Hi, we've got a rental firm that wants a six-axis collaborative robot arm to hire out to small machine shops, mostly for loading lathes and mills. Plan on 500 a year. It has to carry 10 kg, gripper included, over a reach of 1,300 mm, measured from the base axis to the tool axis with the tool pointing down. I want 1 m/s at the tool anywhere from 0.6 m out, and it should come back to a point within ±0.1 mm. Every axis turns 360° either way, except the elbow, where ±160° is fine.

Renters are rough on these things. They work beside it without a fence, so it must feel a bump and stop, and it must hold its load when the power goes. They teach it by hand at the tool end. Expect oil mist, chips and coolant splashes, so IP54, and nothing along the arm that can catch on clothes or workpieces. The depot must be able to swap a damaged joint with hand tools.

Two people carry it from job to job: 40 kg at most, with whatever it stands on. It gets a 250 x 250 mm spot on benches that have M6 threads on a 25 mm grid. Our existing control cabinet feeds it 48 V DC and Ethernet through one cable, 1,400 W at most, and has a two-channel stop. Average draw should be 350 W. Grippers bolt to an ISO 9409-1-50-4-M6 face and plug into an eight-pin M8 socket; the hungriest takes 2 A at 24 V.

**Design reasoning**

## What full reach asks of the joints

The reach case is 10 kg held level at full stretch, tool pointing down. The tool axis is then 611 + 568 + 118 = 1,297 mm from the shoulder axis, so the payload alone asks 10 × 9.81 × 1.297 = 127 N m. I estimate 134 N m more for the arm's own links, to be confirmed by weighing them.

| Axis | Gravity, N m | Motor through gear, rated / peak | Gear, average / peak | Brake × 100 |
|---|---|---|---|---|
| J2 shoulder | 261 | 280 / 350 | 281 / 433 | 400 |
| J3 elbow | 119 | 125 / 160 | 140 / 204 | 200 |
| J4 wrist 1 | about 20 at its worst, load at the flange | 35 / 55 | 51 / 70 | 60 |

J1 carries no gravity on a level bench, but swings the same mass, so it takes the shoulder's drive. J5 and J6 take J4's.

For 1 m/s at 0.6 m, J1 must turn at 95°/s. A 2,000 rpm motor through 100:1 gives 120°/s.

## Three joint sizes, and a wrist that steps sideways

| Choice | Alternative | Why it loses |
|---|---|---|
| Three joint sizes | Two, with the large drive also at the elbow | Its bought parts weigh 2.7 kg more. At 611 mm that adds 16 N m to J2: 277 of 280 before the heavier housing |
| Wrist axes offset by 118 mm | Three axes through one point | The hand swings inside a fork and strikes it, so J5 can't turn 360° |
| Leads inside hollow joints | A hose along the outside | It catches on people and work |
| Upper tube Ø115 x 3.5 | The forearm's Ø85 x 3 | 10 kg bends it 0.9 mm at the tool, against 0.3 mm |

The forearm sits 140 mm to the side of the upper arm. Between the two tubes that leaves 140 − 57.5 − 42.5 = 40 mm, so the elbow folds past.

## Inside one joint

From the output inward come a crossed roller bearing, strain wave gear, frameless motor, spring-applied brake, encoders and drive board. The gear has practically no backlash. An encoder on the output side reads 19 bits: one count is 0.016 mm at full reach. It also counts turns, because a joint with ±360° can't have a simple end stop.

Bearing, gear and motor carrier centre on each other, and one circle of screws clamps them to a ledge in the housing. The casting therefore centres nothing in the drive. The rotor runs in two thin ball bearings. A wave spring preloads them with 310 N in the large joint, more than the gear's 220 N of thrust.

## Seams that a depot can open

The drive fills each housing, so screws along the axis can't be reached from inside. Outside, a flange for M5 heads would grow the 150 mm port to about 167 mm and catch things. I use a 12 mm spigot in a socket, held by radial M3 screws: 28, 20 or 12 by size. A dowel clocks it.

The hardest-worked seam is between elbow bend and forearm. At J3's peak its worst screw takes 2 × 160 / (12 × 0.0395) = 675 N, or 134 MPa on a 5.0 mm² stress area. That is static; slip and fatigue are to be worked out, and may ask for more screws.

A 10 mm rubber band covers nine of the ten rings of screws. At a turning joint its lip presses 0.6 mm on an acetal ring and closes the gap. A plastic collar covers the one seam without a band, at the foot of the upper arm.

## Leads through joints that turn 720° in all

Five loose leads of at most 2.6 mm make a bundle of at most 7.0 mm; the smallest lined bore is 11.2 mm. They carry motor power, 0 V, control, brake supply with stop permit, and earth. Each section that passes a joint is tied at both ends, with a loop between that winds and unwinds.

The motor supply is separate from the control supply, so the gripper still holds in a stop. Losing either brake supply or permit closes every brake.

## Materials and processes for 500 arms a year

| Pieces | Material | Process | What it asks of the shape |
|---|---|---|---|
| Base, housings, elbow bend | A356-T6 | Gravity die casting round a sand core, machined | Walls of 4 to 6 mm, blended; machining only at seats |
| Tubes | 6063-T6 | Extruded, ends bored | Constant section |
| Tube sleeves, motor carriers, end shields, tool body | 6061-T6 | Turned | Round, with drilled patterns |
| Output and tool flanges | 7075-T6 | Turned | Threads in thin walls |
| Rotor hubs, hollow shafts | C45 | Turned, seal tracks hardened and ground | Steps that a grinding wheel reaches |
| Covers, collar | ABS | Injection moulded | Draft, even walls |
| Brake friction plates | Stainless 430 | Laser cut, drilled | Flat, magnetic |
| Base floor, cable brackets | 5052-H32 | Laser cut, some bent | Flat blanks |
| Stand plate | 6061-T6 | Milled | Two set-ups |
| Bands, slide rings | NBR, acetal | Moulded, laser cut | Closed rings |

Casting the upper arm in one piece would need a long core and a thicker wall. The extrusion is thin and even.

Gears, motors, bearings, brakes, encoders, seals and connectors are bought.

## Building and opening it

1. Each joint is built and run in on the bench, its leads hanging out at the flange.
2. Sleeves are bonded into the tubes. The pin holes come from one jig and set the two joint axes parallel.
3. The base is bolted to the stand, J1 is plugged in while held 120 mm above it, and the arm grows outward, each seam getting its screws and its band or collar as it closes.
4. Tool end and covers follow. Tool flange and key cover stand off on service loops while their plugs are worked.

To change a wrist joint, the depot opens the covers, and for J6 the tool flange, to unplug the leads, peels two bands, takes out 24 radial screws and rethreads the leads. From the friction plate back, everything behind a motor unscrews.

## Check against the brief

| Target | Verdict |
|---|---|
| 10 kg at 1,300 mm | Reach met: √(1,297² + 150²) = 1,306 mm. On estimated link masses J2 runs at 93% of its rating and J3 at 95%, so the load is to be confirmed by weighing, torque sensors and longer leads included |
| 1 m/s from 0.6 m out | J1's sweep met, 1.26 m/s at 0.6 m; lifting at full load to be tested, and so is whether the contact tests allow 1 m/s beside people |
| ±0.1 mm | To be tested |
| ±360°, elbow ±160° | Met by the joints, missed by the leads at their usual rating; the leads' life is to be tested, and the controller bars poses that strike bench or arm |
| Stops on a bump | Missed: J1 to J3 need torque sensors first, and then contact tests |
| Holds its load without power | Met by the arm, see the brake column. The gripper loses power too, so it must be self-locking; the rental firm has to confirm that |
| Taught at the tool end | Five keys and a free-drive switch are there; leading it by hand against gear friction isn't shown, and needs the torque sensors and a force test |
| IP54 | To be tested, also with oil and coolant on the ABS, which may crack and then need another plastic |
| Nothing to catch | Met with no gripper plugged in: the tool socket's low cap stands 6 mm out and has no strap, whose loop would stand 15 mm out. It can get lost, so spares go with the arm. A gripper's plug and lead do stand out: they need an angled plug and a clip, not in the model yet |
| Joint swap with hand tools | Met: hex keys, a spanner and side cutters do it |
| 40 kg with stand | Budget 35 kg; my link estimates add up to 38 kg. To be weighed, with the torque sensors, battery and longer leads added |
| 250 x 250 mm, M6 on 25 mm grid | Met: 220 x 220 mm, every screw hole on the grid |
| 48 V and Ethernet in one cable, two-channel stop | Met at the inlet; the cabinet must feed motors, control and brakes separately, to be confirmed |
| 1,400 W at most, 350 W average | The controller holds motors, control and brakes together under the limit, to be tested. Average missed: (7 + 1 + 1.2) A × 48 V = 442 W, so the brakes need a lower holding current and the motors a gentler cycle |
| ISO 9409-1-50-4-M6 | Met: four M6 on Ø50, Ø31.5 recess, Ø6 pin hole |
| 2 A at 24 V for the gripper | Missed: 1 A, as one 1.5 A contact carries it, and the plug at the tool board bears 1 A a pole. 24 V and 0 V need two contacts each, a stronger plug and a 2 A converter; control supply and gripper pins are to be checked |

Weak spots, all of them open:

- **Elbow margin.** With the wrist tilted to put the load furthest out, a load centred 100 mm beyond the flange takes J3 to about 132 N m, over its rating though under its peak. It needs a motor of 132 / (100 × 0.7) = 1.9 N m, not 1.8, or a limit on the load's distance, which the rental firm is still to be asked about.
- **Leads.** J6 has only about 225 mm of free lead, so a full turn is some 1,600°/m before the loop takes its share. Robot cable is usually rated near 360°/m. The harness is a wearing part. Every joint that turns 360° needs 360 / 360 = 1 m of free lead; the room for it is to be worked out.
- **Bump sensing.** It reads motor current through a 100:1 gear, without torque sensors, so friction blurs it. J1 to J3 need torque sensors at their outputs, where room is still to be found, and a speed set by contact tests, also with a hand in the elbow's 40 mm gap.
- **Freeing a joint with the cabinet dead.** This needs a battery and the cover off. Someone may be pinned, so each joint needs a guarded release button outside its cover, and the base a battery. The brake must open in pulses, lest the arm drop. Room is to be worked out: a wrist cover leaves 9 mm over its board, and a push button like the tool end's needs 14.5 mm.

The longer leads, torque sensors, release buttons, battery, 2 A gripper supply, lower brake current, and angled gripper plug with its clip aren't in the model you see next, and the choice between a stronger elbow motor and a load limit is still to be made. All of them hold up its release.

design.py (build123d, millimetres) builds the pieces and their assembly, and ends with product, the parts list, where each made piece names the folder of its shop programs. Part 1 of 3:

FILE: design.py
"""Six-axis collaborative robot arm, 10 kg and 1,300 mm, on its stand plate."""
import functools
import math

from build123d import *


# ---------------------------------------------------------------- Links and pose
SHOULDER_HEIGHT = 184.4  # mounting face to J2
UPPER_ARM = 611  # J2 to J3
FOREARM = 568  # J3 to J4
BEND_OUT = 69  # along J3, from the elbow band to the forearm's centre line
BEND_UP = 60  # along the forearm, from J3 to the forearm band
# J1 from +x, J2 back from upright, J3 from stretched, J4 from level, J5 from plumb, J6
POSE = (-43.5, 30.5, 93.5, 0.5, 1, 0)
RATIO = 100  # all six gears

# ---------------------------------------------------------------- The three joint sizes
# A joint stands on the front face of its housing: z runs to the cap, x to the side port.
JOINT_SIZES = dict(
    # large (J1, J2), medium (J3), small (J4 to J6)
    name=("Large", "Medium", "Small"),
    barrel=(152, 116, 91),  # outside of the housing
    wall=(5, 4.5, 4),
    port=(150, 114, 89),  # outside of the side port
    port_z=(78, 61, 55),  # front face to the port's axis
    port_x=(84, 64, 53),  # joint axis to the port's shoulder
    blend=(12, 9, 8),  # between barrel and port
    length=(171, 131, 120),  # front face to the top of the cap
    seam_z=(137, 100, 90),  # where the cover's seam crosses the axis
    seam_angle=(18, 20, 22),
    cap_flat=(140, 106, 82),
    cap_ring=((111, 120), (79, 89), (61, 66.5)),  # inside, outside
    cover_r=(66, 48.5, 37),  # circle of the three cover screws
    socket=(139, 103, 79),  # bore that takes the next link's spigot
    throat=(126, 90, 70),
    rim=(121, 85, 64),  # inside of a spigot
    dowel=((3, 8, 66.3), (3, 8, 48.3), (2.5, 6, 37.2)),  # diameter, length, radius
    # screws: count, thread, length, bolt circle
    joint_screws=((28, 3, 10), (20, 3, 10), (12, 3, 10)),  # radial, under the band
    mount_screws=((12, 5, 30, 132), (12, 4, 25, 100), (8, 3, 20, 74)),
    flange_screws=((16, 6, 20, 72), (12, 5, 16, 54), (12, 4, 12, 38)),
    cup_screws=((8, 5, 16, 40), (10, 5, 12, 30), (6, 3, 10, 22)),
    cam_screws=((4, 4, 12, 39), (4, 3, 10, 31.5), (4, 2.5, 8, 23.5)),
    brake_screws=((3, 4, 25, 83), (3, 3, 20, 59), (3, 2.5, 20, 48)),
    flange_t=(10, 8, 5),  # web of the output flange
    flange_floor=(6, 5, 5),  # the same inside its bolt circle
    main_bearing=((142, 22), (108, 17), (80, 14)),  # crossed roller: outside, width
    rollers=((103, 8), (78, 5), (56, 4)),  # their circle and diameter
    bearing_flange=(8, 6, 5),
    carrier_flange=(6, 5, 4),
    ledge_t=(11, 10, 8),
    gear=(32, 25, 17),  # strain wave frame size
    spline=((100, 14), (76, 10), (54, 6.5)),  # toothed rim of the rigid ring: outside, width
    spline_flange=(4, 3, 3),
    cup_z=(13, 9, 8),  # floor of the cup, sunk in the bearing's inner ring
    cup_length=(38, 32, 28),
    cup_boss=((52, 7), (40, 5), (29, 4)),  # diameter, height
    cam_web=(5, 4, 3),
    carrier=(122, 92, 66.5),  # outside of the stator carrier
    carrier_mouth=(112, 85, 60),
    web_t=(12, 9, 13),
    stator=((115, 87, 25, 38), (85, 63, 18, 29), (60, 43, 10, 19)),  # outside, bore, stack, over windings
    stator_rim=(2.8, 2.2, 1.8),
    poles=((24, 28), (18, 20), (18, 20)),  # slots, magnets
    magnet_bore=(72, 51, 33),
    rotor_bearing=((50, 65, 7), (40, 52, 7), (30, 42, 7)),  # 6810, 6808 and 6806
    rotor_seal=((50, 62, 5), (40, 50, 4), (30, 40, 4)),
    spring=((0.8, 0.5), (0.6, 0.45), (0.4, 0.4)),  # wave spring: thickness, squeeze
    preload=(310, 175, 95),  # N that it then gives; the gear thrusts its cam back with 220, 130 and 65 at peak torque
    shaft_bearing=((25, 32, 4), (20, 27, 4), (15, 21, 4)),
    inner_seal=((25, 31, 4), (20, 26, 4), (15, 20, 4)),  # between rotor hub and hollow shaft
    hub_bore=(28, 22.5, 17),
    cable_bore=(21, 16, 12),
    shaft_tip=(23, 18, 13.6),  # seat of the output's encoder ring, which the inner seal's lip passes freely
    shield_t=(8, 7, 7),
    shield_boss=((70, 70, 2), (57, 57, 2), (44, 47, 1.5)),  # inside the windings: diameters at its end and root, height
    brake=((92, 17), (66, 12), (48, 12)),  # outside, length
    brake_seat=((48, 45), (38, 35), (29, 27)),  # diameter, across its two flats
    encoder=((44, 56), (34, 45), (26, 35)),  # seat on the hub, outside of the rotor's ring
    post=((54, 27), (39, 22), (27.5, 22)),  # radius and length of the board's standoffs
    pillar=(50, 30, 30),  # length of the cover's standoffs
    lead=((51, 2.6, 10), (37.5, 2.2, 8), (27.3, 1.5, 6)),  # the motor's three wires: radius, diameter, their notch
    motor_socket=((-5, -42), (-5, -34.5), (-3, -26)),  # x and y of its closed end
    heat_block=((18, 26), (16, 21), (15, 14)),  # length, depth
    board_r=(60, 50, 38.5),
    centre_plug=("XT60", "XT30", "XT30"),  # motor rail, by the hollow shaft
    port_plug=("XT60", "XT60", "XT30"),  # motor rail, by the side port
    motor_plug=("MR60", "MR60", "MR30"),
    # N m at the joint: rated is the motor's through the gear at 70%, peak is the drive board's current limit
    torque=((280, 350), (125, 160), (35, 55)),
    gear_torque=((281, 433), (140, 204), (51, 70)),  # what the gear bears: on average, and as a repeated peak
    speed=(120, 180, 180),  # degrees a second
    motor=((4, 22, 2000), (1.8, 15, 3000), (0.5, 5.5, 4000)),  # rated N m, A and rpm
    peak_amps=(28, 19.5, 9),
    brake_torque=(4, 2, 0.6),  # N m at the rotor
    # grams of the bought units, shared out among their pieces
    gear_grams=((625, 178, 267), (275, 84, 126), (155, 30, 45)),  # rigid ring, cup, cam
    motor_grams=((549, 370, 367), (227, 170, 156), (68, 70, 54)),  # stack, windings, magnet ring
    main_grams=((680, 1010), (290, 385), (140, 172)),  # outer ring, inner ring with its rollers
    bearing_grams=((24, 27), (15, 17), (12, 13)),
    brake_grams=((275, 150, 75, 25), (102, 45, 35, 10), (60, 9, 18, 4)),  # body, coil, armature, disc
)
BAND = 10  # width of a black band
BAND_STRETCH = 0.01  # it is moulded this much under the neck's size
LIP_W, LIP_TIP, LIP_PRESS = 1, 0.4, 0.6  # its sealing lip at root and tip, and how far the mate's face presses it back
INDEX_MARK = (5, 1, 0.5)  # length, width and depth of the ticks by which a joint is set to its zero
NECK_STEP = 2  # depth of the neck under it
JOINT_GAP = 0.3
SPIGOT, THROAT_T = 12, 6  # depth of a socket, and the ring behind it
JOINT_SCREW_Z = 6.2  # two diameters from the ends of both neck and spigot
FIT = 0.04  # play of a pilot inside a joint, taken off the shaft
SET_FIT = 0.12  # play of a large spigot, which is centred as its screws are tightened
GLUE = 0.06  # play of a bonded seat
PRESS = 0.02  # interference of a dowel; half of it on a ground journal
SNUG = 0.02  # play of a bought ring in its seat, and of every pilot that centres the gear or the rotor
DOWEL_PLAY = 0.05  # of the hole that slides over a dowel
REAM_STOCK, REAM_ROOM = 0.2, 0.6
SLIDE_T, SLIDE_RECESS, SLIDE_PLAY, SLIDE_EDGE = 1, 0.95, 0.3, 0.2  # the last is the chamfer of the recess
SEAL_PRESS, SEAL_LEAD_IN, TRACK_HARD = 0.3, 2.5, 0.5  # inner seal: its lip's grip a side; length of the shaft's cone, depth of its hard skin
COVER_WALL, COVER_DRAFT, COVER_BEVEL = 2.5, 1, 6
INSIDE_ROUND = 2  # where two walls of a cover or of the collar meet
EDGE_BREAK = 0.4  # of cut edges that a hand meets
CAP_T = 1  # cap disc and black ring
SEAM_GAP, GASKET_T, GASKET_W = 1, 1.5, 3.4  # the foam sticks to the cover's rim, and is squeezed to the gap
WELL_BORE, WELL_DRAFT = 6.4, 0.6  # round a cover screw's head, DIN 974
WELL_WALL, WELL_FLOOR, COVER_WASHER = 1.2, 2, (3.2, 5.5, 0.5)  # round and under a cover screw
COVER_ANGLES = (90, 210, 330)
RIB_ANGLES = (30, 150, 270)
POST_ANGLES, BRACKET_ANGLE, EARTH_ANGLE = COVER_ANGLES, 330, 210  # the board's standoffs; one has the bracket and the earth stud, one a plated hole
SHIELD_ANGLES, SHIELD_SCREW_Z = (30, 150, 270), 3
PLATE_DOWEL, PLATE_DOWEL_ANGLES = (2.5, 6), (0, 120)
BRAKE_START, CUP_START = 60, 22.5  # first brake screw, first cup screw
MOTOR_LEAD, BRAKE_LEAD, ENCODER_LEAD = 228, 168, 150  # where the leads leave, all on the side where the housing's rim is low
RISER_ANGLE, CENTRE_SPREAD, CENTRE_TAIL = 20, 35, 13  # where the chains meet the board
SPRING_WAVES, SPRING_TRAVEL, SPRING_STACK = 5, 0.1, 1.5  # the wave spring goes solid before a magnetic ring meets its head
GEAR_PILOT, CUP_PILOT = 1.5, 0.7  # depths of the two seats in the main bearing
FRICTION_SHIM = 0.15
PLATE_T, EAR_W, RISER_EAR_W = 3, 7.6, 6.4  # rear plate
FLAT_RUN = 1.5  # the hub's flats go on this far below the brake's friction face
STUD, STUD_RUN_OUT, STUD_SINK = 6, 0.75, 3.5  # of an M3 standoff
ROTOR_RING_H, OUTPUT_RING_H, RING_SEAT, RING_LIP = 9, 4.7, 4, 1  # the encoder rings with their hubs
RING_GAP, HEAD_H, RING_SCREW, RING_SCREW_ANGLES = 0.5, 4, (2.5, 4), (135, 225)
PAD_T, PAD_GAP, BLOCK_SCREW = 1.25, 1, (2.5, 20)  # gap pad and heat block under the power stage
BOARD_T = 1.6
BRACKET_T, BRACKET_W, BRACKET_DROP = 1.5, 7.4, 5.5
TONGUE_HEAD = (8.4, 1.4)  # width and height of the head that keeps a tie on a bracket's tongue
RISER_POST, RISER_GROOVE, RISER_SCREW = (7, 22), (5, 18), (3, 25)  # diameter, length; width and middle of the tie's groove
SPACER = 10  # length of the standoffs under the tool's and the base's bracket
EARTH_STUD, NUT_H, THIN_NUT_H, WASHER = (3, 20), 2.4, 1.5, (3.2, 7, 0.5)
TERMINAL_RING, TERMINAL_BARREL, TERMINAL_REACH = (3.2, 6, 0.8), (2.3, 3.9, 5), 11  # DIN 46234 3-2.5: inside, outside, length; from the hole to the end
TIE_T, TIE_W, TIE_HEAD = 1, 2.5, (3.6, 5, 4.7)
CORE, WRIST_CORE = 2.6, 2  # FEP cores of 2.5 and 1.5 mm2; the two control leads are as thick as the first
SIGNAL_CABLE, KEY_LEAD, THIN_LEAD, FLAT_LEAD = 3, 2, 1.5, 1
NEST = CORE * math.sin(math.radians(60))  # from a pair of leads to one that lies between them
LINER_WALL, LINER_PRESS, LINER_PROUD = 0.4, 0.1, 1  # the liner is tight in its shaft, and stands out of the output flange
BEND_FACTOR = 3.8  # a cable's bend radius over its diameter
# plugs: height, width, length of the socket, what the plug adds
PLUGS = {"XT60": (8.2, 15.6, 15, 8), "XT30": (5.2, 10.2, 11, 7), "control": (5, 9.6, 6, 4.5),
         "signal": (2.9, 8, 4.3, 2), "MR60": (8.2, 21.5, 14, 8), "MR30": (5.4, 12, 10, 7), "brake": (4.3, 5.8, 4.3, 3)}
PLUG_DEPTH = 0.6  # share of a socket's length that its plug enters
# their pins: count in a row, pitch, hole, rows
SOLDER_PINS = {"XT60": (2, 7.2, 2.7, 1), "XT30": (2, 5, 1.8, 1), "MR60": (3, 6.2, 2.7, 1), "MR30": (3, 3.9, 1.7, 1),
               "brake": (2, 2, 0.8, 1), "control": (4, 2, 0.8, 2)}
# inside of a cable tie's loop: five leads and a tongue, three leads and a tongue, five leads and a post, a socket and a plate
TIE_LOOPS = {"Cable tie": (BRACKET_T + NEST + 2 * CORE, 2 * CORE), "Tool cable tie": (BRACKET_T + NEST + CORE, 2 * CORE),
             "Riser cable tie": (RISER_POST[0] + NEST + 2 * CORE, 2 * CORE), "Power socket tie": (BRACKET_T + PLUGS["XT60"][0], PLUGS["XT60"][1]),
             "Control socket tie": (BRACKET_T + PLUGS["control"][1], PLUGS["control"][0])}
# Service loops, seen along the axis of the socket that they lie in: arcs of (radius, degrees to the left, rise)
MOUTH_BEND, TOOL_BEND, PORT_BEND = 11, 10, 14  # radii with which the chains leave a hollow shaft, the last one, and a link
PORT_LOOPS = {"Large": ((11, 135, 0), (38, 180, -3), (37.5, 180, -5.5), (22, 90, -3)), "Small": ((11, 135, 0), (25.5, 180, -3), (21.5, 180, -6), (12.5, 90, -4))}
BASE_LOOP, FOREARM_LOOP = ((24, 155, -7), (50, 315, -57), (15, 115, -3)), ((28, 360, 140),)
TOOL_LOOP, KEY_LOOP = ((10, 150, -0.5), (30, 60, -1), (10, 150, -0.5)), ((14, 90, 2), (14, 270, 0.4))
PANEL_LOOPS = {"tool": ((11, 295, 3),), "switch": ((12, 100, 2), (9, 240, 5))}
TOOL_LIFT, COVER_LIFT, BASE_LIFT = 45, 60, 120  # how far tool flange, covers and J1 come off with their leads plugged in

# ---------------------------------------------------------------- Stand and base
STAND, STAND_T, STAND_CORNER = 220, 16, 3
STAND_ROW, STAND_STEPS = 100, (-75, -25, 25, 75)
STAND_HOLE, STAND_SINK = 6.6, (11, 6.5)
STAND_PIN = (-100, 50, 4)  # x, y, diameter
BASE_D, BASE_BEVEL, BASE_WALL, BASE_DRAFT = 158, 5, 6, 1
FOOT, FOOT_H, FOOT_SLOPE, FOOT_BLEND = 160, 31, 25, 6
LUG, LUG_R, LUG_BLEND = 77, 13, 10  # four M8 screws on a 154 square, inside 180 x 180
LUG_SINK, LUG_FLOOR = 14, 6
BASE_DOWEL, BASE_DOWEL_L, BASE_DOWEL_R, BASE_DOWEL_ANGLES = 5, 12, 92, (135, 315)
FLOOR_D, FLOOR_T, FLOOR_RECESS, FLOOR_OPEN, FLOOR_LEDGE, FLOOR_PCD = 142, 2.5, 2.8, 122, 8.5, 132
INLET_Z, INLET_THREAD, INLET_FLANGE, INLET_SEAT, INLET_BACK = 21, 20, 24, 78.5, 9
BASE_BRACKET, BASE_POSTS, TIE_SLOT = (50, 66, 4), ((19, 26), (-19, -14)), (2, 3)  # width, length, corner; the first post is the earth stud
BASE_SOCKET_Y, BASE_CONTROL_X, BASE_TIE_Y = 29, -16, -24  # closed ends of the inlet's sockets, the smaller one's place, and the tie of the chains

# ---------------------------------------------------------------- Tubes
UPPER_D, UPPER_WALL = 115, 3.5  # wall
FOOT_SLEEVE_Z, HEAD_SLEEVE_Z = 12, 3  # where the upper tube begins on each sleeve
UPPER_LAP, SLEEVE_WALL, TUBE_PLAY, TUBE_SKIM = 40, 4, 0.1, 1  # the skim is bored out of the extrusion's diameter
TUBE_PIN, UPPER_PIN_ANGLES, FORE_PIN_ANGLES = (4, 8), (0, 270), (135, 225)
COLLAR_Z, COLLAR_TOP, COLLAR_BLEND = (-9.6, 7, 23), 119, 6  # lower rim, start of the cone, upper rim
COLLAR_GAP = 0.3  # between the two halves
COLLAR_SEAT, COLLAR_STEP, COLLAR_STEP_ROUND = 143, 0.5, 1  # its bore; height and inside radius of the step over the neck
COLLAR_SCREW_Z, COLLAR_SCREW_ANGLES, COLLAR_THREAD = 3, (38, 175.5), 7.5
FORE_D, FORE_WALL = 85, 3  # wall
FORE_COLLAR, FORE_CONE = 13, 34  # ends of the sleeve's collar and of its cone
FORE_LAP = 30

# ---------------------------------------------------------------- Tool end, measured down from J6's front face
TOOL_D, TOOL_END = 100, 36
GROOVE_D, GROOVE_END = 87, 39.5
FLANGE_D, FLANGE_END = 90, 58
ISO_RIM, ISO_FACE, ISO_RECESS, ISO_PCD, ISO_DEPTH = 63, 65, 31.5, 50, 6  # ISO 9409-1-50-4-M6
TOOL_SCREWS, TOOL_SCREW_SEAT, TOOL_SCREW_SINK, TOOL_SCREW_START = (6, 4, 25, 78), 53, 8, 30
TOOL_POCKET, TOOL_FLOOR, TOOL_PILOT = 63, 50, 3
TOOL_BOARD_D, TOOL_POST_R, TOOL_POST_L, TOOL_POST_ANGLES = 59, 24, 6, (90, 200, 340)
OUTPUT_KNEE = TOOL_POST_R - CORE / 2 - NEST  # the bracket's tongue holds the last leads over their plug
TOOL_DOWEL = (3, 8)  # clocks the flange to the body, on the screws' circle
TOOL_PORT_Z, TOOL_PORT_SEAT = 22, 49.2
TOOL_SOCKET_ANGLE = 180
SWITCH_ANGLE = 60
KEY_RISE = 7  # the last cover is taller, for the teaching keys
KEY_PILLAR = 40  # its standoffs
KEY_D, KEY_R, KEY_SUNK, KEY_LEAD_ANGLE = 9, 13.5, 0.2, 150  # a palm on the cap doesn't reach the keys
KEY_PAD_D, KEY_ROOM, KEY_BOARD_D, KEY_SCREW_R, KEY_SCREW_ANGLES = 42, 5.5, 57, 25, (45, 165, 285)
KEY_MAT, KEY_SQUEEZE, KEY_SWITCH = 0.8, 0.6, 4.3

# thread: pitch, clearance hole, head diameter of a cap screw
THREADS = {2.5: (0.45, 2.9, 4.5), 3: (0.5, 3.4, 5.5), 4: (0.7, 4.5, 7), 5: (0.8, 5.5, 8.5), 6: (1, 6.6, 10), 8: (1.25, 9, 13)}
KEY_SIZES = {2.5: 2, 3: 2.5, 4: 3, 5: 4, 6: 5, 8: 6}
UP, DOWN = (Align.CENTER, Align.CENTER, Align.MIN), (Align.CENTER, Align.CENTER, Align.MAX)
FLIP = Rot(180, 0, 0)


class JointSize:
    """One column of JOINT_SIZES, and the stations along the axis that follow from it."""

    def __init__(self, column):
        for key, row in JOINT_SIZES.items():
            setattr(self, key, row[column])
        self.inside = self.barrel - 2 * self.wall
        self.neck = self.port - 2 * NECK_STEP
        self.slide_seat = self.neck + 2 * (LIP_W + LIP_PRESS + SLIDE_EDGE)
        self.main_d, self.main_w = self.main_bearing
        self.main_seat = self.main_d + SET_FIT
        self.floor_z = self.cup_z - FRICTION_SHIM
        self.carrier_z = self.main_w + self.spline_flange
        self.ledge_z = self.carrier_z + self.carrier_flange
        self.ledge_d = self.carrier + 1
        self.pitch_d = self.gear * 2.54
        self.web_z = self.cup_z + self.cup_length
        self.spline_z = self.web_z - self.spline[1]
        self.nose_z = self.web_z - 1.8
        self.seal_z = self.web_z + 1
        self.front_bearing_z = self.seal_z + self.rotor_seal[2] + 1
        self.winding_z = self.web_z + self.web_t + 1
        self.stack_z = self.winding_z + (self.stator[3] - self.stator[2]) / 2
        self.magnet_z, self.magnet_end = self.stack_z - 2, self.stack_z + self.stator[2] + 2
        self.shield_z = self.winding_z + self.stator[3] + 1
        self.shield_d = self.stator[0] + 1
        self.plate_z = self.shield_z + self.shield_t
        self.rear_bearing_z = self.plate_z - SPRING_STACK - self.rotor_bearing[2]
        self.spring_h = self.spring[0] + SPRING_TRAVEL
        self.bearing_shim = round(SPRING_STACK - self.spring_h, 2)
        self.brake_z = self.plate_z + PLATE_T
        self.head_z = self.brake_z + self.post[1]
        self.ring_top = self.head_z - RING_GAP
        self.ring_z = self.ring_top - ROTOR_RING_H
        self.hub_end = self.ring_z + RING_SEAT
        self.shaft_bearing_z = self.hub_end - SEAL_LEAD_IN - self.shaft_bearing[2]
        self.inner_seal_z = self.shaft_bearing_z - 0.5 - self.inner_seal[2]
        self.shaft_end = self.ring_top - RING_LIP - LINER_WALL
        self.shaft_nose = self.flange_floor - 0.5  # it centres the output flange
        self.head_r = self.encoder[1] / 2 + 1
        self.riser_r = self.carrier / 2 + 3
        self.board_z = self.head_z + HEAD_H
        self.board_top = self.board_z + BOARD_T
        self.seam = Plane((0, 0, self.seam_z), x_dir=at_angle(1, self.seam_angle, 0, "xz"), z_dir=at_angle(1, 90 + self.seam_angle, 0, "xz"))
        self.side_port = Pos(self.port_x + BAND, 0, self.port_z) * Rot(0, 90, 0)


def at_angle(radius, angle, third=0.0, plane="xy"):
    u, v = radius * math.cos(math.radians(angle)), radius * math.sin(math.radians(angle))
    return Vector(u, v, third) if plane == "xy" else Vector(u, third, v)


LARGE, MEDIUM, SMALL = SIZES = [JointSize(column) for column in range(3)]
BASE_H = SHOULDER_HEIGHT - LARGE.port_z
UPPER_TUBE = UPPER_ARM - LARGE.port_x - MEDIUM.port_x - 2 * BAND - FOOT_SLEEVE_Z - HEAD_SLEEVE_Z
FORE_TUBE = FOREARM - BEND_UP - SMALL.port_x - 2 * BAND - 2 * FORE_CONE
BEND_SOCKETS = ((MEDIUM, FLIP), (SMALL, Pos(BEND_UP + BAND, 0, BAND + BEND_OUT) * Rot(0, 90, 0)))


# ---------------------------------------------------------------- Sketches and patterns
def bevelled(corners):
    """(diameter, z) or (diameter, z, chamfer) corners as (radius, z) points."""
    points = []
    for k, (d, z, *cut) in enumerate(corners):
        here, cut = Vector(d / 2, z), sum(cut)
        near = [Vector(c[0] / 2, c[1]) for c in (corners[k - 1], corners[(k + 1) % len(corners)])]
        for p in [here + (n - here).normalized() * cut for n in near] if cut else [here]:
            if not points or math.dist(points[-1], (p.X, p.Y)) > 1e-6:
                points.append((p.X, p.Y))
    return points


def section(corners, rounds=()):
    """Half section of a round piece, to be revolved about z. rounds: (corner, radius) for each corner that is rounded."""
    with BuildSketch(Plane.XZ) as half:
        with BuildLine():
            Polyline(*bevelled(corners), close=True)
        make_face()
        for (d, z), radius in rounds:
            fillet(half.vertices().sort_by_distance((d / 2, z))[0], radius)
    return half.sketch


def ring_corners(inside, outside, low, high, edge=None):
    return [(d, z, edge) if edge else (d, z) for d, z in ((inside, low), (outside, low), (outside, high), (inside, high))]


def spaced(count, start=0.0):
    return [start + 360 * k / count for k in range(count)]


def around(radius, angles, z=0.0):
    return [Pos(at_angle(radius, a, z)) for a in angles]


def bolt_circle(screws, z=0.0, start=0.0):
    return around(screws[3] / 2, spaced(screws[0], start), z)


def mount_places(j, z):
    return bolt_circle(j.mount_screws, z, 180 / j.mount_screws[0])


def radial(radius, angles, z):
    """Places on a cylinder, each with its z pointing outward."""
    return [Rot(0, 0, a) * Pos(radius, 0, z) * Rot(0, 90, 0) for a in angles]


def joint_screw_places(j, diameter):
    return radial(diameter / 2, spaced(j.joint_screws[0], 180 / j.joint_screws[0]), -JOINT_SCREW_Z)


def dowel_place(j):
    return Pos(0, j.dowel[2], -SPIGOT)


def sink(thread):
    """Countersink for an ISO 10642 head."""
    return round(2.24 * thread + 0.06, 1)


def drill(places, diameter, depth):
    with Locations(*places):
        Cylinder(diameter / 2, depth, align=DOWN, mode=Mode.SUBTRACT)


def tap_blind(places, thread, depth):
    """A thread of that depth in a hole drilled three pitches deeper."""
    pitch = THREADS[thread][0]
    drill(places, thread, depth)
    drill(places, thread - pitch, depth + 3 * pitch)


def ream_blind(places, diameter, depth):
    """A reamed hole, with its pilot drilled a little deeper."""
    drill(places, diameter, depth)
    drill(places, diameter - REAM_STOCK, depth + REAM_ROOM)


def break_mouths(places, diameter):
    with Locations(*places):
        Cone(diameter / 2 - EDGE_BREAK, diameter / 2 + EDGE_BREAK, 2 * EDGE_BREAK, align=DOWN, mode=Mode.SUBTRACT)


def sink_for_studs(places):
    """Room for the run-out of a standoff's thread."""
    with Locations(*places):
        Cone(1, STUD_SINK / 2, STUD_SINK / 2 - 1, align=DOWN, mode=Mode.SUBTRACT)


def countersink(places, thread, depth):
    proud = 0.1  # the cutter's cone goes on over the face
    with Locations(*[p * Pos(0, 0, proud) * Rot(0, 0, 35) for p in places]):
        CounterSinkHole(THREADS[thread][1] / 2, sink(thread) / 2 + proud, depth + proud, counter_sink_angle=90)


def neck_corners(j):
    """The neck that carries a band, from its shoulder over its end into the socket."""
    return [(j.neck, -BAND), (j.neck, -JOINT_GAP), (j.socket, -JOINT_GAP, 0.4), (j.socket, -SPIGOT)]


def spigot_corners(j):
    return [(j.rim, -SPIGOT, 0.5), (j.socket - SET_FIT, -SPIGOT, 0.5), (j.socket - SET_FIT, 0)]


def machine_socket(j, at):
    """Turns the cast stub at a port into neck and socket, with the screw holes and the dowel hole."""
    stock = [(j.port + 30, 20), (j.port + 30, -BAND), *neck_corners(j), (0, -SPIGOT), (0, 20)]
    revolve(at * section(stock), Axis(at), mode=Mode.SUBTRACT)
    drill_socket(j, at)


def drill_socket(j, at):
    countersink([at * p for p in joint_screw_places(j, j.neck)], j.joint_screws[1], 6)
    ream_blind([at * dowel_place(j)], j.dowel[0] - PRESS, j.dowel[1] / 2)


def spigot_thread(j):
    return (j.socket - j.rim) / 2 + 1.5


def drill_spigot(j):
    thread, places = j.joint_screws[1], joint_screw_places(j, j.socket)
    core = thread - THREADS[thread][0]
    tap_blind(places, thread, spigot_thread(j))
    with Locations(*[p * Pos(0, 0, -spigot_thread(j) - 3 * THREADS[thread][0]) for p in places]):
        Cone(0, core / 2, 0.3 * core, align=DOWN, mode=Mode.SUBTRACT)  # the drill's point
    ream_blind([dowel_place(j) * FLIP], j.dowel[0] + DOWEL_PLAY, j.dowel[1] / 2 + 0.5)


# ---------------------------------------------------------------- Housings
@functools.cache
def tee(j):
    """Barrel and side port with their blend and index marks, longer than the housing at all three ends."""
    length, width, depth = INDEX_MARK
    with BuildPart() as skin:
        with Locations((0, 0, j.port_z)):
            Cylinder(j.barrel / 2, 2 * j.barrel, rotation=(0, 0, 180))
        with BuildSketch(Plane.YZ):
            with Locations(Location((0, j.port_z), 90)):
                Circle(j.port / 2)
        extrude(amount=j.barrel)
        fillet([e for e in skin.edges() if e.geom_type not in (GeomType.LINE, GeomType.CIRCLE)], j.blend)
        for end, diameter in ((Plane.XY.offset(length), j.barrel), (Plane((j.port_x - length, 0, j.port_z), x_dir=(0, 0, 1), z_dir=(-1, 0, 0)), j.port)):
            with BuildSketch(end):
                Polygon((0, depth - diameter / 2), (-width, -depth - diameter / 2), (width, -depth - diameter / 2), align=None)
            extrude(amount=-j.barrel / 2, mode=Mode.SUBTRACT)
    return skin.part


@functools.cache
def housing_room(j, stock=0.0, reach=30):
    """The cored room: barrel with its ledge, and the port, which opens into it behind the ledge."""
    ledge_end = j.ledge_z + j.ledge_t
    front, ledge, throat = j.main_seat - 2 * stock, j.ledge_d - 2 * stock, -SPIGOT - THROAT_T
    with BuildPart() as port:
        revolve(j.side_port * section([(0, -BAND - j.port_x), (j.port - 2 * j.wall - 2, -BAND - j.port_x), (j.port - 2 * j.wall - 2, throat - 3, 1.5),
                                       (j.throat, throat), (j.throat, reach), (0, reach)]), Axis(j.side_port))
        revolve(section(ring_corners(0, j.barrel - 0.6, -reach, ledge_end + 3)), mode=Mode.SUBTRACT)
    with BuildPart() as room:
        revolve(section([(0, -reach), (front, -reach), (front, j.ledge_z - stock, stock), (ledge, j.ledge_z - stock), (ledge, ledge_end),
                         (j.inside - 4, ledge_end), (j.inside, ledge_end + 2), (j.inside, j.length + reach), (0, j.length + reach)]))
        add(port.part)
    return room.part


def make_housing(j):
    with BuildPart() as housing:
        add(tee(j))
        split(bisect_by=Plane.XY)
        split(bisect_by=j.seam.offset(-SEAM_GAP / 2), keep=Keep.BOTTOM)
        split(bisect_by=Plane(j.side_port), keep=Keep.BOTTOM)
        add(housing_room(j), mode=Mode.SUBTRACT)
        machine_socket(j, j.side_port)
        revolve(section([(0, 0), (j.slide_seat + 2 * SLIDE_EDGE, 0), (j.slide_seat, SLIDE_EDGE), (j.slide_seat, SLIDE_RECESS),
                         (j.main_seat, SLIDE_RECESS, 0.5), (j.main_seat, 3), (0, 3)]), mode=Mode.SUBTRACT)  # recess for the slide ring
        drill([p * FLIP for p in mount_places(j, j.ledge_z)], j.mount_screws[1], j.ledge_t + 4)
    return housing.part


def cover_corners(j, rise=0):
    """Outside and inside of a cover, before its rim is cut on the slant."""
    top, low = j.length + rise, j.seam_z - j.barrel / 2
    outside = lambda z: j.barrel - 2 * (z - j.seam_z) * math.tan(math.radians(COVER_DRAFT))
    inner_top, knee = top - CAP_T - COVER_WALL, top - COVER_BEVEL
    skin = [(0, low), (outside(low), low), (outside(knee), knee), (j.cap_flat, top), (j.cap_ring[1] + 0.3, top),
            (j.cap_ring[1] + 0.2, top - CAP_T), (0, top - CAP_T)]
    room = [(0, low), (outside(low) - 2 * COVER_WALL, low), (outside(knee) - 2 * COVER_WALL, knee - 1),
            (j.cap_flat - 1.5, inner_top), (0, inner_top)]
    return skin, room


def pillar_top(j, keys):
    return j.brake_z + (KEY_PILLAR if keys else j.pillar)


def key_places(z):
    return [Pos(0, 0, z), *around(KEY_R, spaced(4), z)]


def cover_rib(j, angle, outer, top, low):
    """A drafted blade that hangs from the cover's top, out to the radius outer."""
    inner, lean = j.inside / 2 - 2.5, (top - low) * math.tan(math.radians(0.55))
    with BuildPart() as rib:
        for z, more in ((low, 0), (top, lean)):
            with BuildSketch(Plane.XY.offset(z).rotated((0, 0, angle))):
                with Locations(((inner + outer) / 2, 0)):
                    Rectangle(outer - inner + 2 * more, 1.2 + 2 * more)
        loft()
    return rib.part


def make_cover(j, keys=False):
    top = j.length + KEY_RISE * keys
    skin, room = cover_corners(j, KEY_RISE * keys)
    inner_top, foot = room[-1][1], pillar_top(j, keys)
    seat, bore, outside = foot + WELL_FLOOR, WELL_BORE / 2, WELL_BORE / 2 + WELL_WALL
    lean = math.tan(math.radians(WELL_DRAFT))
    rim_z = lambda angle: j.seam_z + at_angle(j.inside / 2, angle).X * math.tan(math.radians(j.seam_angle))
    with BuildPart() as hollow:
        revolve(section(room, [(corner, INSIDE_ROUND) for corner in room[2:4]]))
        for angle in RIB_ANGLES:
            add(cover_rib(j, angle, j.barrel / 2, top, rim_z(angle) - 4), mode=Mode.SUBTRACT)
    with BuildPart() as cover:
        revolve(section(skin))
        fillet([e for e in cover.edges().filter_by(GeomType.CIRCLE) if abs(e.arc_center.Z - top + COVER_BEVEL) < 0.1], 4)
        fillet([e for e in cover.edges().filter_by(GeomType.CIRCLE) if abs(e.radius - j.cap_flat / 2) < 0.01], 1.5)
        add(hollow.part, mode=Mode.SUBTRACT)
        split(bisect_by=j.seam.offset(SEAM_GAP / 2))
        for angle in RIB_ANGLES:  # the ribs go on below the rim and centre it in the housing
            add(cover_rib(j, angle, j.inside / 2 - 0.5, rim_z(angle) + 3, rim_z(angle) - 4))
        with Locations(*around(j.cover_r, COVER_ANGLES, foot)):  # screw wells, which sit on the standoffs
            Cone(outside, outside + 2 * lean * (inner_top - foot), inner_top + 0.5 - foot, align=UP)
        with Locations(*around(j.cover_r, COVER_ANGLES, seat)):
            Cone(bore, bore + lean * (top - seat), top - seat, align=UP, mode=Mode.SUBTRACT)
        drill(around(j.cover_r, COVER_ANGLES, seat), THREADS[3][1], 3)
        if keys:
            with Locations(*key_places(inner_top - 0.1)):
                Cone(KEY_D / 2 + 0.2, KEY_D / 2 + 0.3, COVER_WALL + 0.2, align=UP, mode=Mode.SUBTRACT)
            with Locations(*around(KEY_SCREW_R, KEY_SCREW_ANGLES, inner_top - KEY_ROOM)):  # bosses for the key board
                Cone(2.3, 2.45, KEY_ROOM + 0.1, align=UP)
                Cone(0.9, 0.84, KEY_ROOM + 0.3, align=UP, mode=Mode.SUBTRACT)
    return cover.part


def make_flat_ring(inside, outside, thickness):
    with BuildPart() as ring:
        with BuildSketch():
            Circle(outside / 2)
            Circle(inside / 2, mode=Mode.SUBTRACT)
        extrude(amount=thickness)
    return ring.part


def make_cap_ring(j):
    return make_flat_ring(*j.cap_ring, CAP_T)


def make_cap_disc(j, keys=False):
    with BuildPart() as disc:
        Cylinder(j.cap_ring[0] / 2 - 0.1, CAP_T, align=UP)
        if keys:
            drill(key_places(CAP_T), KEY_D + 0.6, CAP_T)
    return disc.part


def gasket_ellipses(j):
    return [(r / math.cos(math.radians(j.seam_angle)), r) for r in (j.barrel / 2 - 0.6, j.barrel / 2 - 0.6 - GASKET_W)]


def make_gasket(j):
    outer, inner = gasket_ellipses(j)
    with BuildPart() as gasket:
        with BuildSketch():
            Ellipse(*outer)
            Ellipse(*inner, mode=Mode.SUBTRACT)
        extrude(amount=GASKET_T)
    return gasket.part


def band_bore(j):
    return round(j.neck * (1 - BAND_STRETCH), 1)


def make_band(j):
    """Drawn as it is moulded, in 50 Shore A. It is stretched over the neck and its screws, and its whole width is the spring of its lip.

    The lip stands at the bore: stretched on, its tip presses on the slide ring, 0.9 inside that ring's edge, or on a sleeve's shoulder."""
    bore = band_bore(j)
    with BuildPart() as band:
        revolve(section([(bore, -BAND), (j.port, -BAND, 0.4), (j.port, -JOINT_GAP, 0.4), (bore + 2 * LIP_W, -JOINT_GAP),
                         (bore + LIP_W + LIP_TIP, LIP_PRESS), (bore + LIP_W - LIP_TIP, LIP_PRESS), (bore, -JOINT_GAP)]))
    return band.part


def slide_ring_sizes(j):
    return j.socket + 0.6, j.slide_seat - SLIDE_PLAY


def make_slide_ring(j):
    return make_flat_ring(*slide_ring_sizes(j), SLIDE_T)


# ---------------------------------------------------------------- The drive's made pieces
def output_flange_corners(j):
    pilot, recess = j.shaft_bearing[0], j.flange_screws[3] - THREADS[j.flange_screws[1]][2] - 6
    step = [(recess, -j.flange_floor), (recess, -j.flange_t, 0.5)] * (j.flange_floor < j.flange_t)
    return [*spigot_corners(j)[:2], (j.socket - SET_FIT, 0, 0.3), (pilot, 0, 0.5), (pilot, -j.flange_floor, 0.6), *step, (j.rim, -j.flange_t, 0.6)]


def make_output_flange(j):
    with BuildPart() as flange:
        revolve(section(output_flange_corners(j)))
        drill(bolt_circle(j.flange_screws), THREADS[j.flange_screws[1]][1], j.flange_t)
        drill_spigot(j)
    return flange.part


def shaft_journal(j):
    """Diameter, start and end of the hardened and ground track of the inner seal and the shaft bearing."""
    return j.shaft_bearing[0] - SNUG, j.inner_seal_z - 2, j.hub_end - SEAL_LEAD_IN


def hollow_shaft_corners(j, stock=0.0):
    """A long cone leads the inner seal from the shaft's tip onto its track."""
    seat, collar_z, tip, (journal, start, end) = j.shaft_bearing[0], j.cup_z + j.cup_boss[1], j.shaft_tip - SNUG, shaft_journal(j)
    cone_end = end - stock * SEAL_LEAD_IN / (journal - tip)
    return [(j.cable_bore, -j.shaft_nose, 0.5), (seat - FIT, -j.shaft_nose, 0.3), (seat - FIT, collar_z), (seat + 1, collar_z), (seat + 1, start),
            (journal + stock, start), (journal + stock, cone_end), (tip, j.hub_end), (tip, j.shaft_end, 0.3), (j.cable_bore, j.shaft_end, 0.2)]


def make_hollow_shaft(j):
    with BuildPart() as shaft:
        revolve(section(hollow_shaft_corners(j)))
    return shaft.part


def bearing_lands(bearing):
    """Outside of a ball bearing's inner ring, and inside of its outer ring."""
    bore, outside, _ = bearing
    return bore + (outside - bore) / 3, outside - (outside - bore) / 3


def winding_groove(j):
    """Room for the windings round the bearing's boss: inside, outside, floor, top."""
    return j.rotor_bearing[1] + 5, j.stator[0] - 2 * j.stator_rim + 1.6, j.web_z + j.web_t, j.front_bearing_z + j.rotor_bearing[2]


def carrier_corners(j, grooved=True):
    """Its front bore centres it on the rim of the gear's rigid ring."""
    stator, bearing, end, spline = j.stator[0] + GLUE, j.rotor_bearing[1] + SNUG, j.plate_z - 0.2, j.spline[0] + SNUG
    boss, winding, web_end, boss_end = winding_groove(j)
    land = bearing_lands(j.rotor_bearing)[1] + 0.4
    web = [(winding, web_end), (boss, web_end), (boss, boss_end)] if grooved and web_end < boss_end else [(winding, boss_end)]
    return [(j.carrier_mouth, j.carrier_z, 0.5), (j.main_d - FIT, j.carrier_z, 0.3), (j.main_d - FIT, j.ledge_z, 0.5), (j.carrier, j.ledge_z),
            (j.carrier, end, 0.3), (j.shield_d, end, 0.3), (j.shield_d, j.shield_z), (stator, j.shield_z), (stator, j.stack_z),
            (winding, j.stack_z), *web, (bearing, boss_end, 0.4), (bearing, j.front_bearing_z), (land, j.front_bearing_z),
            (land, j.front_bearing_z - 1), (j.rotor_seal[1], j.front_bearing_z - 1), (j.rotor_seal[1], j.seal_z, 0.4),
            (spline, j.seal_z), (spline, j.web_z - 5, 0.8), (j.carrier_mouth, j.web_z - 5)]


def shield_screw_places(j, diameter):
    return radial(diameter / 2, SHIELD_ANGLES, j.shield_z + SHIELD_SCREW_Z)


def make_stator_carrier(j):
    with BuildPart() as carrier:
        revolve(section(carrier_corners(j)))
        drill(mount_places(j, j.ledge_z), THREADS[j.mount_screws[1]][1], j.carrier_flange)
        countersink(shield_screw_places(j, j.carrier), 3, 4)
    return carrier.part


def rotor_hub_corners(j, stock=0.0):
    journal, seat, pocket = j.rotor_bearing[0] + PRESS / 2 + stock, j.magnet_bore - GLUE, j.shaft_bearing[1] + FIT
    land, ring_seat = bearing_lands(j.rotor_bearing)[0], j.encoder[0] - SNUG + stock
    front, collar_end = j.front_bearing_z + j.rotor_bearing[2], j.magnet_end + 1.5
    shoulder = [(land, front), (land, j.magnet_z), (seat, j.magnet_z, 0.3)] if seat > land + 2 else [(seat, front, 0.3)]
    return [(j.hub_bore, j.nose_z, 0.3), (journal, j.nose_z, 0.5), (journal, front), *shoulder,
            (seat, j.magnet_end), (j.magnet_bore + 3, j.magnet_end), (j.magnet_bore + 3, collar_end), (land, collar_end),
            (land, j.rear_bearing_z), (journal, j.rear_bearing_z), (journal, j.plate_z), (j.brake_seat[0] - FIT, j.brake_z - FLAT_RUN),
            (j.brake_seat[0] - FIT, j.ring_z, 0.3), (ring_seat, j.ring_z), (ring_seat, j.hub_end, 0.3),
            (pocket, j.hub_end, 0.3), (pocket, j.shaft_bearing_z), (j.inner_seal[1], j.shaft_bearing_z), (j.inner_seal[1], j.inner_seal_z),
            (j.hub_bore, j.inner_seal_z)]


def cam_thread_depth(j):
    return j.cam_screws[2] - j.cam_web + 1


def make_rotor_hub(j):
    with BuildPart() as hub:
        revolve(section(rotor_hub_corners(j)))
        with Locations(*around(j.brake_seat[1] / 2 - FIT / 2 + 5, (0, 180), j.brake_z - FLAT_RUN)):  # two flats drive the brake disc, which floats on them
            Box(10, j.brake_seat[0], j.ring_z - j.brake_z + FLAT_RUN, align=UP, mode=Mode.SUBTRACT)
        tap_blind([p * FLIP for p in bolt_circle(j.cam_screws, j.nose_z)], j.cam_screws[1], cam_thread_depth(j))
    return hub.part


def end_shield_corners(j):
    bearing, (boss, root, high) = j.rotor_bearing[1] + SNUG, j.shield_boss  # the rear bearing slides under its wave spring
    return [(bearing, j.shield_z - high, 0.4), (boss, j.shield_z - high), (root, j.shield_z), (j.shield_d - SNUG, j.shield_z, 0.3),
            (j.shield_d - SNUG, j.plate_z, 0.3), (bearing, j.plate_z, 0.3)]


SHIELD_THREAD = 6  # depth of the radial threads


def lead_notch(j):
    """Open to the rim, so that the motor's wires are laid in with their plug on."""
    with BuildSketch() as notch:
        with Locations(Rot(0, 0, MOTOR_LEAD) * Pos(j.lead[0] + 10, 0)):
            SlotCenterToCenter(20, j.lead[2])
    return notch.sketch


def plate_dowel_places(j, z):
    return around(j.post[0], PLATE_DOWEL_ANGLES, z)


def make_end_shield(j):
    with BuildPart() as shield:
        revolve(section(end_shield_corners(j)))
        drill(bolt_circle(j.brake_screws, j.plate_z, BRAKE_START), j.brake_screws[1], j.shield_t)
        drill(around(j.post[0], POST_ANGLES, j.plate_z), THREADS[3][1], j.shield_t)  # room for the standoffs' studs
        ream_blind(plate_dowel_places(j, j.plate_z), PLATE_DOWEL[0] - PRESS, PLATE_DOWEL[1] / 2)
        extrude(lead_notch(j), amount=j.plate_z, mode=Mode.SUBTRACT)
        tap_blind(shield_screw_places(j, j.shield_d), 3, SHIELD_THREAD)
    return shield.part


def riser_place(j, z):
    """The post to which the chains are tied where they rise from the side port."""
    return Rot(0, 0, RISER_ANGLE) * Pos(j.riser_r, 0, z)


def make_riser_post():
    """Its groove keeps the tie from creeping either way."""
    (d, length), (width, middle), bore = RISER_POST, RISER_GROOVE, THREADS[RISER_SCREW[0]][1]
    with BuildPart() as post:
        revolve(section(ring_corners(bore, d, 0, length)))
        revolve(section(ring_corners(2 * CORE, d, middle - width / 2, middle + width / 2)), mode=Mode.SUBTRACT)
    return post.part


def standoff_places(j):
    return [*around(j.post[0], POST_ANGLES, PLATE_T), *around(j.cover_r, COVER_ANGLES, PLATE_T), riser_place(j, PLATE_T)]


def heat_block_sizes(j):
    """Its middle in x; in y its nose beside the read head, the inside of its foot beside the brake, and its back."""
    nose = -j.head_r - 1
    return j.motor_socket[0] + 0.5 + j.heat_block[0] / 2, nose, -j.brake[0] / 2 - 0.5, nose - j.heat_block[1]


def block_screw_places(j, z):
    x, _, foot, back = heat_block_sizes(j)
    return [Pos(x + side * (j.heat_block[0] / 2 - 4), (foot + back) / 2, z) for side in (-1, 1)]


def heat_block_heights(j):
    """Over the rear plate: the underside of its nose, the seat of its screws, and its top."""
    return j.brake[1] + 2, BLOCK_SCREW[1] - PLATE_T + 0.3, j.board_z - PAD_GAP - j.brake_z


def make_heat_block(j):
    """It reaches over the brake to the power stage, whose heat it leads to the rear plate, the stator carrier and the housing."""
    (x, nose, foot, back), (step, seat, top) = heat_block_sizes(j), heat_block_heights(j)
    with BuildPart() as block:
        with BuildSketch(Plane.YZ.offset(x)):
            Polygon((back, 0), (foot, 0), (foot, step), (nose, step), (nose, top), (back, top), align=None)
        extrude(amount=j.heat_block[0] / 2, both=True)
        drill(block_screw_places(j, top), THREADS[BLOCK_SCREW[0]][1], top)
        drill(block_screw_places(j, top), THREADS[BLOCK_SCREW[0]][2] + 0.5, top - seat)
    return block.part


def make_gap_pad(j):
    x, nose, _, back = heat_block_sizes(j)
    with BuildPart() as pad:
        with Locations((x, (nose + back) / 2)):
            Box(*j.heat_block, PAD_T, align=UP)
    return pad.part

def make_rear_plate(j):
    """The brake's steel friction face. It carries the board's standoffs and the heat block, and on four ears the cover's standoffs and the riser post."""
    ears = [(angle, j.cover_r, EAR_W) for angle in COVER_ANGLES] + [(RISER_ANGLE, j.riser_r, RISER_EAR_W)]
    with BuildPart() as plate:
        with BuildSketch() as outline:
            Circle(j.carrier / 2)
            for angle, radius, width in ears:
                with Locations(Rot(0, 0, angle) * Pos(radius - 5, 0)):
                    SlotCenterToCenter(10, width)
            add(lead_notch(j), mode=Mode.SUBTRACT)
            fillet([v for v in outline.vertices() if abs(math.hypot(v.X, v.Y) - j.carrier / 2) < 0.01 and abs(v.Y) > 1], 1)
            Circle(j.rotor_bearing[0] / 2 + 1, mode=Mode.SUBTRACT)
        extrude(amount=PLATE_T)
        drill(bolt_circle(j.brake_screws, PLATE_T, BRAKE_START), THREADS[j.brake_screws[1]][1], PLATE_T)
        drill(plate_dowel_places(j, PLATE_T), PLATE_DOWEL[0] + DOWEL_PLAY, PLATE_T)
        drill(block_screw_places(j, PLATE_T), BLOCK_SCREW[0], PLATE_T)
        drill(standoff_places(j), 3, PLATE_T)
        sink_for_studs(standoff_places(j))
    return plate.part


def port_tail(j):
    """How far from the axis the two plugs beside the port end; the board is cut off 3 further out."""
    return j.riser_r - BEND_FACTOR * CORE - 1


def board_bore():
    """Centre and radius of the cable hole."""
    return at_angle(-2.5, BRACKET_ANGLE), CENTRE_TAIL - 4


def lying(kind, tail, angle, z, side=1):
    """A socket that lies on a board, its plug's tail at tail and pointing along angle."""
    height, _, length, plug = PLUGS[kind]
    return kind, Pos(tail.X, tail.Y, z + side * height / 2) * Rot(0, 0, angle) * Rot(0, 90, 0) * Pos(0, 0, -length - plug)


def board_sockets(j):
    """Kind and place of each socket on a drive board, in the joint's frame. All lie flat, and each plug has its whole stroke free.

    The chains plug in on top. Motor, brake and encoder plug in under the edge, on the side where the housing's rim is low."""
    turned = lambda angle, out, across: at_angle(out, angle) + at_angle(across, angle + 90)
    centre = lambda kind, angle: lying(kind, at_angle(CENTRE_TAIL, angle + 180), angle, j.board_top)
    port = lambda kind, side: lying(kind, turned(RISER_ANGLE, port_tail(j), side * (PLUGS[kind][1] / 2 + 0.7)), RISER_ANGLE, j.board_top)
    edge = lambda kind, side: lying(kind, turned(ENCODER_LEAD, j.board_r - 8, 7 * side), ENCODER_LEAD - 90 * side, j.board_z, -1)
    motor_tail = Vector(j.motor_socket) - Vector(sum(PLUGS[j.motor_plug][2:]), 0)
    return {"centre power": centre(j.centre_plug, BRACKET_ANGLE - CENTRE_SPREAD), "centre control": centre("control", BRACKET_ANGLE + CENTRE_SPREAD),
            "port power": port(j.port_plug, 1), "port control": port("control", -1),
            "motor": lying(j.motor_plug, motor_tail, 180, j.board_z, -1), "brake": edge("brake", -1), "encoder": edge("signal", 1),
            "keys": lying("signal", at_angle(j.board_r - 9, KEY_LEAD_ANGLE), KEY_LEAD_ANGLE + 180, j.board_top)}


def pin_row(at, count, pitch, inset, rows=1):
    """Where a socket's pins meet the board; on a lying socket they stand inset from its closed end."""
    lies = abs(at.z_axis.direction.Z) < 0.5
    starts = [Pos(0, 0, inset + pitch * r) if lies else Pos(pitch * (r - (rows - 1) / 2), 0, 0) for r in range(rows)]
    return [tuple((at * start * Pos(0, pitch * (k - (count - 1) / 2), 0)).position)[:2] for start in starts for k in range(count)]


def drill_for_pins(sockets):
    for kind, at in sockets:
        if kind in SOLDER_PINS:
            count, pitch, hole, rows = SOLDER_PINS[kind]
            drill([Pos(x, y, BOARD_T) for x, y in pin_row(at, count, pitch, hole + 0.3, rows)], hole, BOARD_T)


def make_drive_board(j):
    centre, radius = board_bore()
    with BuildPart() as board:
        with BuildSketch():
            Circle(j.board_r)
            with Locations(Rot(0, 0, RISER_ANGLE) * Pos(port_tail(j) + 3, 0)):
                Rectangle(j.board_r, 2 * j.board_r, align=(Align.MIN, Align.CENTER), mode=Mode.SUBTRACT)
            with Locations(*around(j.cover_r, COVER_ANGLES)):
                Circle(4.5, mode=Mode.SUBTRACT)
            with Locations(centre):
                Circle(radius, mode=Mode.SUBTRACT)
        extrude(amount=BOARD_T)
        drill(around(j.post[0], POST_ANGLES, BOARD_T), 3.2, BOARD_T)
        drill_for_pins(board_sockets(j).values())
    return board.part


def bracket_knee(j):
    """From the screw to the outside of the tongue."""
    return j.post[0] - CORE


def bracket_outline(knee, end):
    """The strip from above; it tapers from its heel to the tongue."""
    half = [(-BRACKET_W / 2, BRACKET_W / 2), (knee - 3 * BRACKET_T, CORE), (end, CORE)]
    return [(x, -y) for x, y in half] + half[::-1]


def make_cable_bracket(knee):
    """A strip with a tongue to which the chains are tied. The tie lies between the bend and the tongue's head."""
    heel, t = -BRACKET_W / 2, BRACKET_T
    with BuildPart() as bracket:
        with BuildSketch(Plane.XZ) as side:
            Polygon((heel, 0), (knee - t, 0), (knee - t, -BRACKET_DROP), (knee, -BRACKET_DROP), (knee, t), (heel, t), align=None)
            for corner, radius in (((knee - t, 0), t), ((knee, t), 2 * t)):
                fillet(side.vertices().sort_by_distance(corner)[0], radius)
        extrude(amount=BRACKET_W / 2, both=True)
        with BuildSketch():
            Polygon(*bracket_outline(knee, knee), align=None)
        extrude(amount=BRACKET_DROP, both=True, mode=Mode.INTERSECT)
        with Locations((knee - t / 2, 0, -BRACKET_DROP)):
            Box(t, *TONGUE_HEAD, align=UP)
        drill([Pos(0, 0, t)], THREADS[3][1], t)
    return bracket.part


# ---------------------------------------------------------------- The drive's bought pieces
def make_turned(corners):
    with BuildPart() as piece:
        revolve(section(corners))
    return piece.part


def roller_track(j):
    """Circle, height and half diagonal of the crossed rollers."""
    return j.rollers[0], (5 + j.main_w) / 2, 0.7 * j.rollers[1]


def output_seal(j):
    return j.rollers[0] - 3, j.rollers[0] + 6, 3


def gear_pilot(j):
    """The seat in the bearing's outer ring that centres the gear's rigid ring."""
    return j.rollers[0] + 8


def make_bearing_outer_ring(j):
    circle, mid, half = roller_track(j)
    body, flange_z = j.mount_screws[3] - THREADS[j.mount_screws[1]][2] - 1.5, j.main_w - j.bearing_flange
    with BuildPart() as ring:
        revolve(section([(output_seal(j)[1], 1), (body, 1, 0.4), (body, flange_z), (j.main_d, flange_z, 0.4), (j.main_d, j.main_w, 0.5),
                         (gear_pilot(j), j.main_w, 0.3), (gear_pilot(j), j.main_w - GEAR_PILOT), (circle + 0.3, j.main_w - GEAR_PILOT),
                         (circle + 0.3, mid + half), (circle + 0.06 + 2 * half, mid), (circle + 0.3, mid - half),
                         (circle + 0.3, 4), (output_seal(j)[1], 4)]))
        drill(mount_places(j, j.main_w), THREADS[j.mount_screws[1]][1], j.bearing_flange)
    return ring.part


def make_bearing_inner_ring(j):
    circle, mid, half = roller_track(j)
    bore, recess, seat, lip = j.shaft_bearing[0], j.pitch_d + 3, j.cup_boss[0] + SNUG, j.cup_z + CUP_PILOT
    with BuildPart() as ring:  # the row of rollers is drawn as a ridge
        revolve(section([(bore, 0), (output_seal(j)[0], 0, 0.5), (output_seal(j)[0], 4.3), (circle - 0.3, 4.3), (circle - 0.3, mid - half),
                         (circle + 0.2, mid - half), (circle + 2 * half, mid), (circle + 0.2, mid + half), (circle - 0.3, mid + half),
                         (circle - 0.3, j.main_w - 0.5), (recess, j.main_w - 0.5), (recess, j.floor_z),
                         (seat + 4, j.floor_z), (seat + 4, lip), (seat, lip, 0.2), (seat, j.floor_z), (bore, j.floor_z)]))  # the lip centres the cup's boss
        drill(bolt_circle(j.flange_screws, j.cup_z), j.flange_screws[1], j.cup_z)
        drill(bolt_circle(j.cup_screws, j.cup_z, CUP_START), j.cup_screws[1], j.cup_z)
    return ring.part


def make_friction_shim(j):
    """Diamond grit on both faces lets the cup's screws carry the peak torque."""
    with BuildPart() as shim:
        revolve(section(ring_corners(j.shaft_bearing[0] + 0.2, j.cup_boss[0] - 0.2, j.floor_z, j.cup_z)))
        drill(bolt_circle(j.cup_screws, j.cup_z, CUP_START), THREADS[j.cup_screws[1]][1], FRICTION_SHIM)
    return shim.part


def make_lip_seal(bore, outside, width, press=0.0):
    at = lambda across, along: (bore + across * (outside - bore), along * width)
    return make_turned([at(0.95, 0), at(1, 0.1), at(1, 0.9), at(0.9, 1), at(0.72, 1), at(0.72, 0.35), at(0.4, 0.35), at(0.35, 0.95), at(0.2, 0.95),
                        (bore - 2 * press, 0.75 * width), (bore - 2 * press, 0.65 * width), at(0.18, 0)])


def make_ball_ring(bearing, outer):
    """One ring of a sealed ball bearing."""
    bore, outside, width = bearing
    inner_land, outer_land = bearing_lands(bearing)
    ball = (outside - bore) / 4
    with BuildPart() as ring:
        revolve(section(ring_corners(outer_land, outside, 0, width, 0.3) if outer else ring_corners(bore, inner_land, 0, width, 0.3)))
        with Locations((0, 0, width / 2)):  # the balls are drawn as a bead on the inner ring
            Torus((bore + outside) / 4, ball / 2 + 0.02 * outer, mode=Mode.SUBTRACT if outer else Mode.ADD)
    return ring.part


def make_circular_spline(j):
    """The flanged rigid ring of a gear unit: its spigot is pressed into the main bearing, and the mount screws pass through its flange."""
    bore, neck, spigot, nose = j.pitch_d + 3, j.pitch_d + 9, gear_pilot(j) + PRESS, j.main_w - GEAR_PILOT + 0.2
    with BuildPart() as ring:  # the fine teeth are drawn as smooth faces
        revolve(section([(bore, j.main_w), (spigot - 6, j.main_w), (spigot - 6, nose), (spigot, nose, 0.3), (spigot, j.main_w),
                         (j.main_d - FIT, j.main_w, 0.3), (j.main_d - FIT, j.carrier_z, 0.3), (neck, j.carrier_z, 1), (neck, j.spline_z),
                         (j.spline[0], j.spline_z, 0.5), (j.spline[0], j.web_z, 0.5), (j.pitch_d + 0.1, j.web_z, 0.5),
                         (j.pitch_d + 0.1, j.spline_z, 0.5), (bore, j.spline_z)]))
        drill(mount_places(j, j.carrier_z), THREADS[j.mount_screws[1]][1], j.spline_flange)
    return ring.part


def make_flexspline(j):
    (boss, high), d, low, bore = j.cup_boss, j.pitch_d - 0.2, j.cup_z, j.shaft_bearing[0] + 0.2
    with BuildPart() as cup:
        revolve(section([(bore, low), (boss, low), (boss, low + 1), (d - 0.8, low + 1, 2), (d - 0.8, j.spline_z - 1), (d, j.spline_z),
                         (d, j.web_z), (d - 2, j.web_z), (d - 2, low + 1.6, 1.7), (boss, low + 1.6), (boss, low + high), (bore, low + high)]))
        drill(bolt_circle(j.cup_screws, low + high, CUP_START), THREADS[j.cup_screws[1]][1], high)
    return cup.part


def make_wave_generator(j):
    d, end, web = j.pitch_d - 2.3, j.web_z - 0.3, j.nose_z - j.cam_web
    groove, recess = 0.84 * j.pitch_d, j.rotor_bearing[0]
    with BuildPart() as cam:  # its ellipse, a few tenths, is drawn round
        revolve(section([(j.hub_bore, web), (recess, web), (recess, j.spline_z), (d, j.spline_z, 0.4), (d, end, 0.4),
                         (groove + 2, end), (groove + 2, end - 1.5), (groove - 2, end - 1.5), (groove - 2, end), (recess, end),
                         (recess, j.nose_z), (j.hub_bore, j.nose_z)]))
        drill(bolt_circle(j.cam_screws, j.nose_z), THREADS[j.cam_screws[1]][1], j.cam_web)
    return cam.part


def make_stator(j):
    outside, bore, stack, _ = j.stator
    with BuildPart() as stator:
        revolve(section(ring_corners(bore, outside, j.stack_z, j.stack_z + stack, 0.3)))
        with Locations((0, 0, j.stack_z)):
            with PolarLocations(bore / 2, j.poles[0]):
                Box(2.4, 1.2, stack, align=UP, mode=Mode.SUBTRACT)  # slot mouths
    return stator.part


def make_windings(j):
    outside, bore, stack, length = j.stator
    tall = (length - stack) / 2
    with BuildPart() as windings:
        for z in (j.winding_z, j.stack_z + stack):
            revolve(section(ring_corners(bore + 2.6, outside - 2 * j.stator_rim, z, z + tall, 0.8)))
        for z in (j.winding_z, j.winding_z + length):
            with Locations((0, 0, z)):
                with PolarLocations((outside + bore) / 4, j.poles[0], 180 / j.poles[0] + MOTOR_LEAD):
                    Box((outside - bore) / 2, 1, tall, mode=Mode.SUBTRACT)  # between the coils
    return windings.part


def make_magnet_ring(j):
    outside = j.stator[1] - 1.2
    with BuildPart() as ring:
        revolve(section(ring_corners(j.magnet_bore, outside, j.magnet_z, j.magnet_end, 0.3)))
        with Locations((0, 0, j.magnet_z)):
            with PolarLocations(outside / 2, j.poles[1]):
                Box(4, 0.5, j.magnet_end - j.magnet_z, align=UP, mode=Mode.SUBTRACT)  # between the magnets
    return ring.part


def spring_ring(j):
    """Inside and outside of the wave spring and its shim, which bear on the outer ring only."""
    return round(bearing_lands(j.rotor_bearing)[0] + 1), j.rotor_bearing[1] - 0.4


def make_wave_spring(j):
    wave = SPRING_TRAVEL / 2
    rim = lambda d: Edge.make_spline([at_angle(d / 2, a, wave + wave * math.cos(math.radians(SPRING_WAVES * a))) for a in spaced(8 * SPRING_WAVES)], periodic=True)
    with BuildPart() as spring:
        extrude(Face.make_surface_from_curves(*map(rim, spring_ring(j))), amount=j.spring[0], dir=(0, 0, 1))
    return spring.part
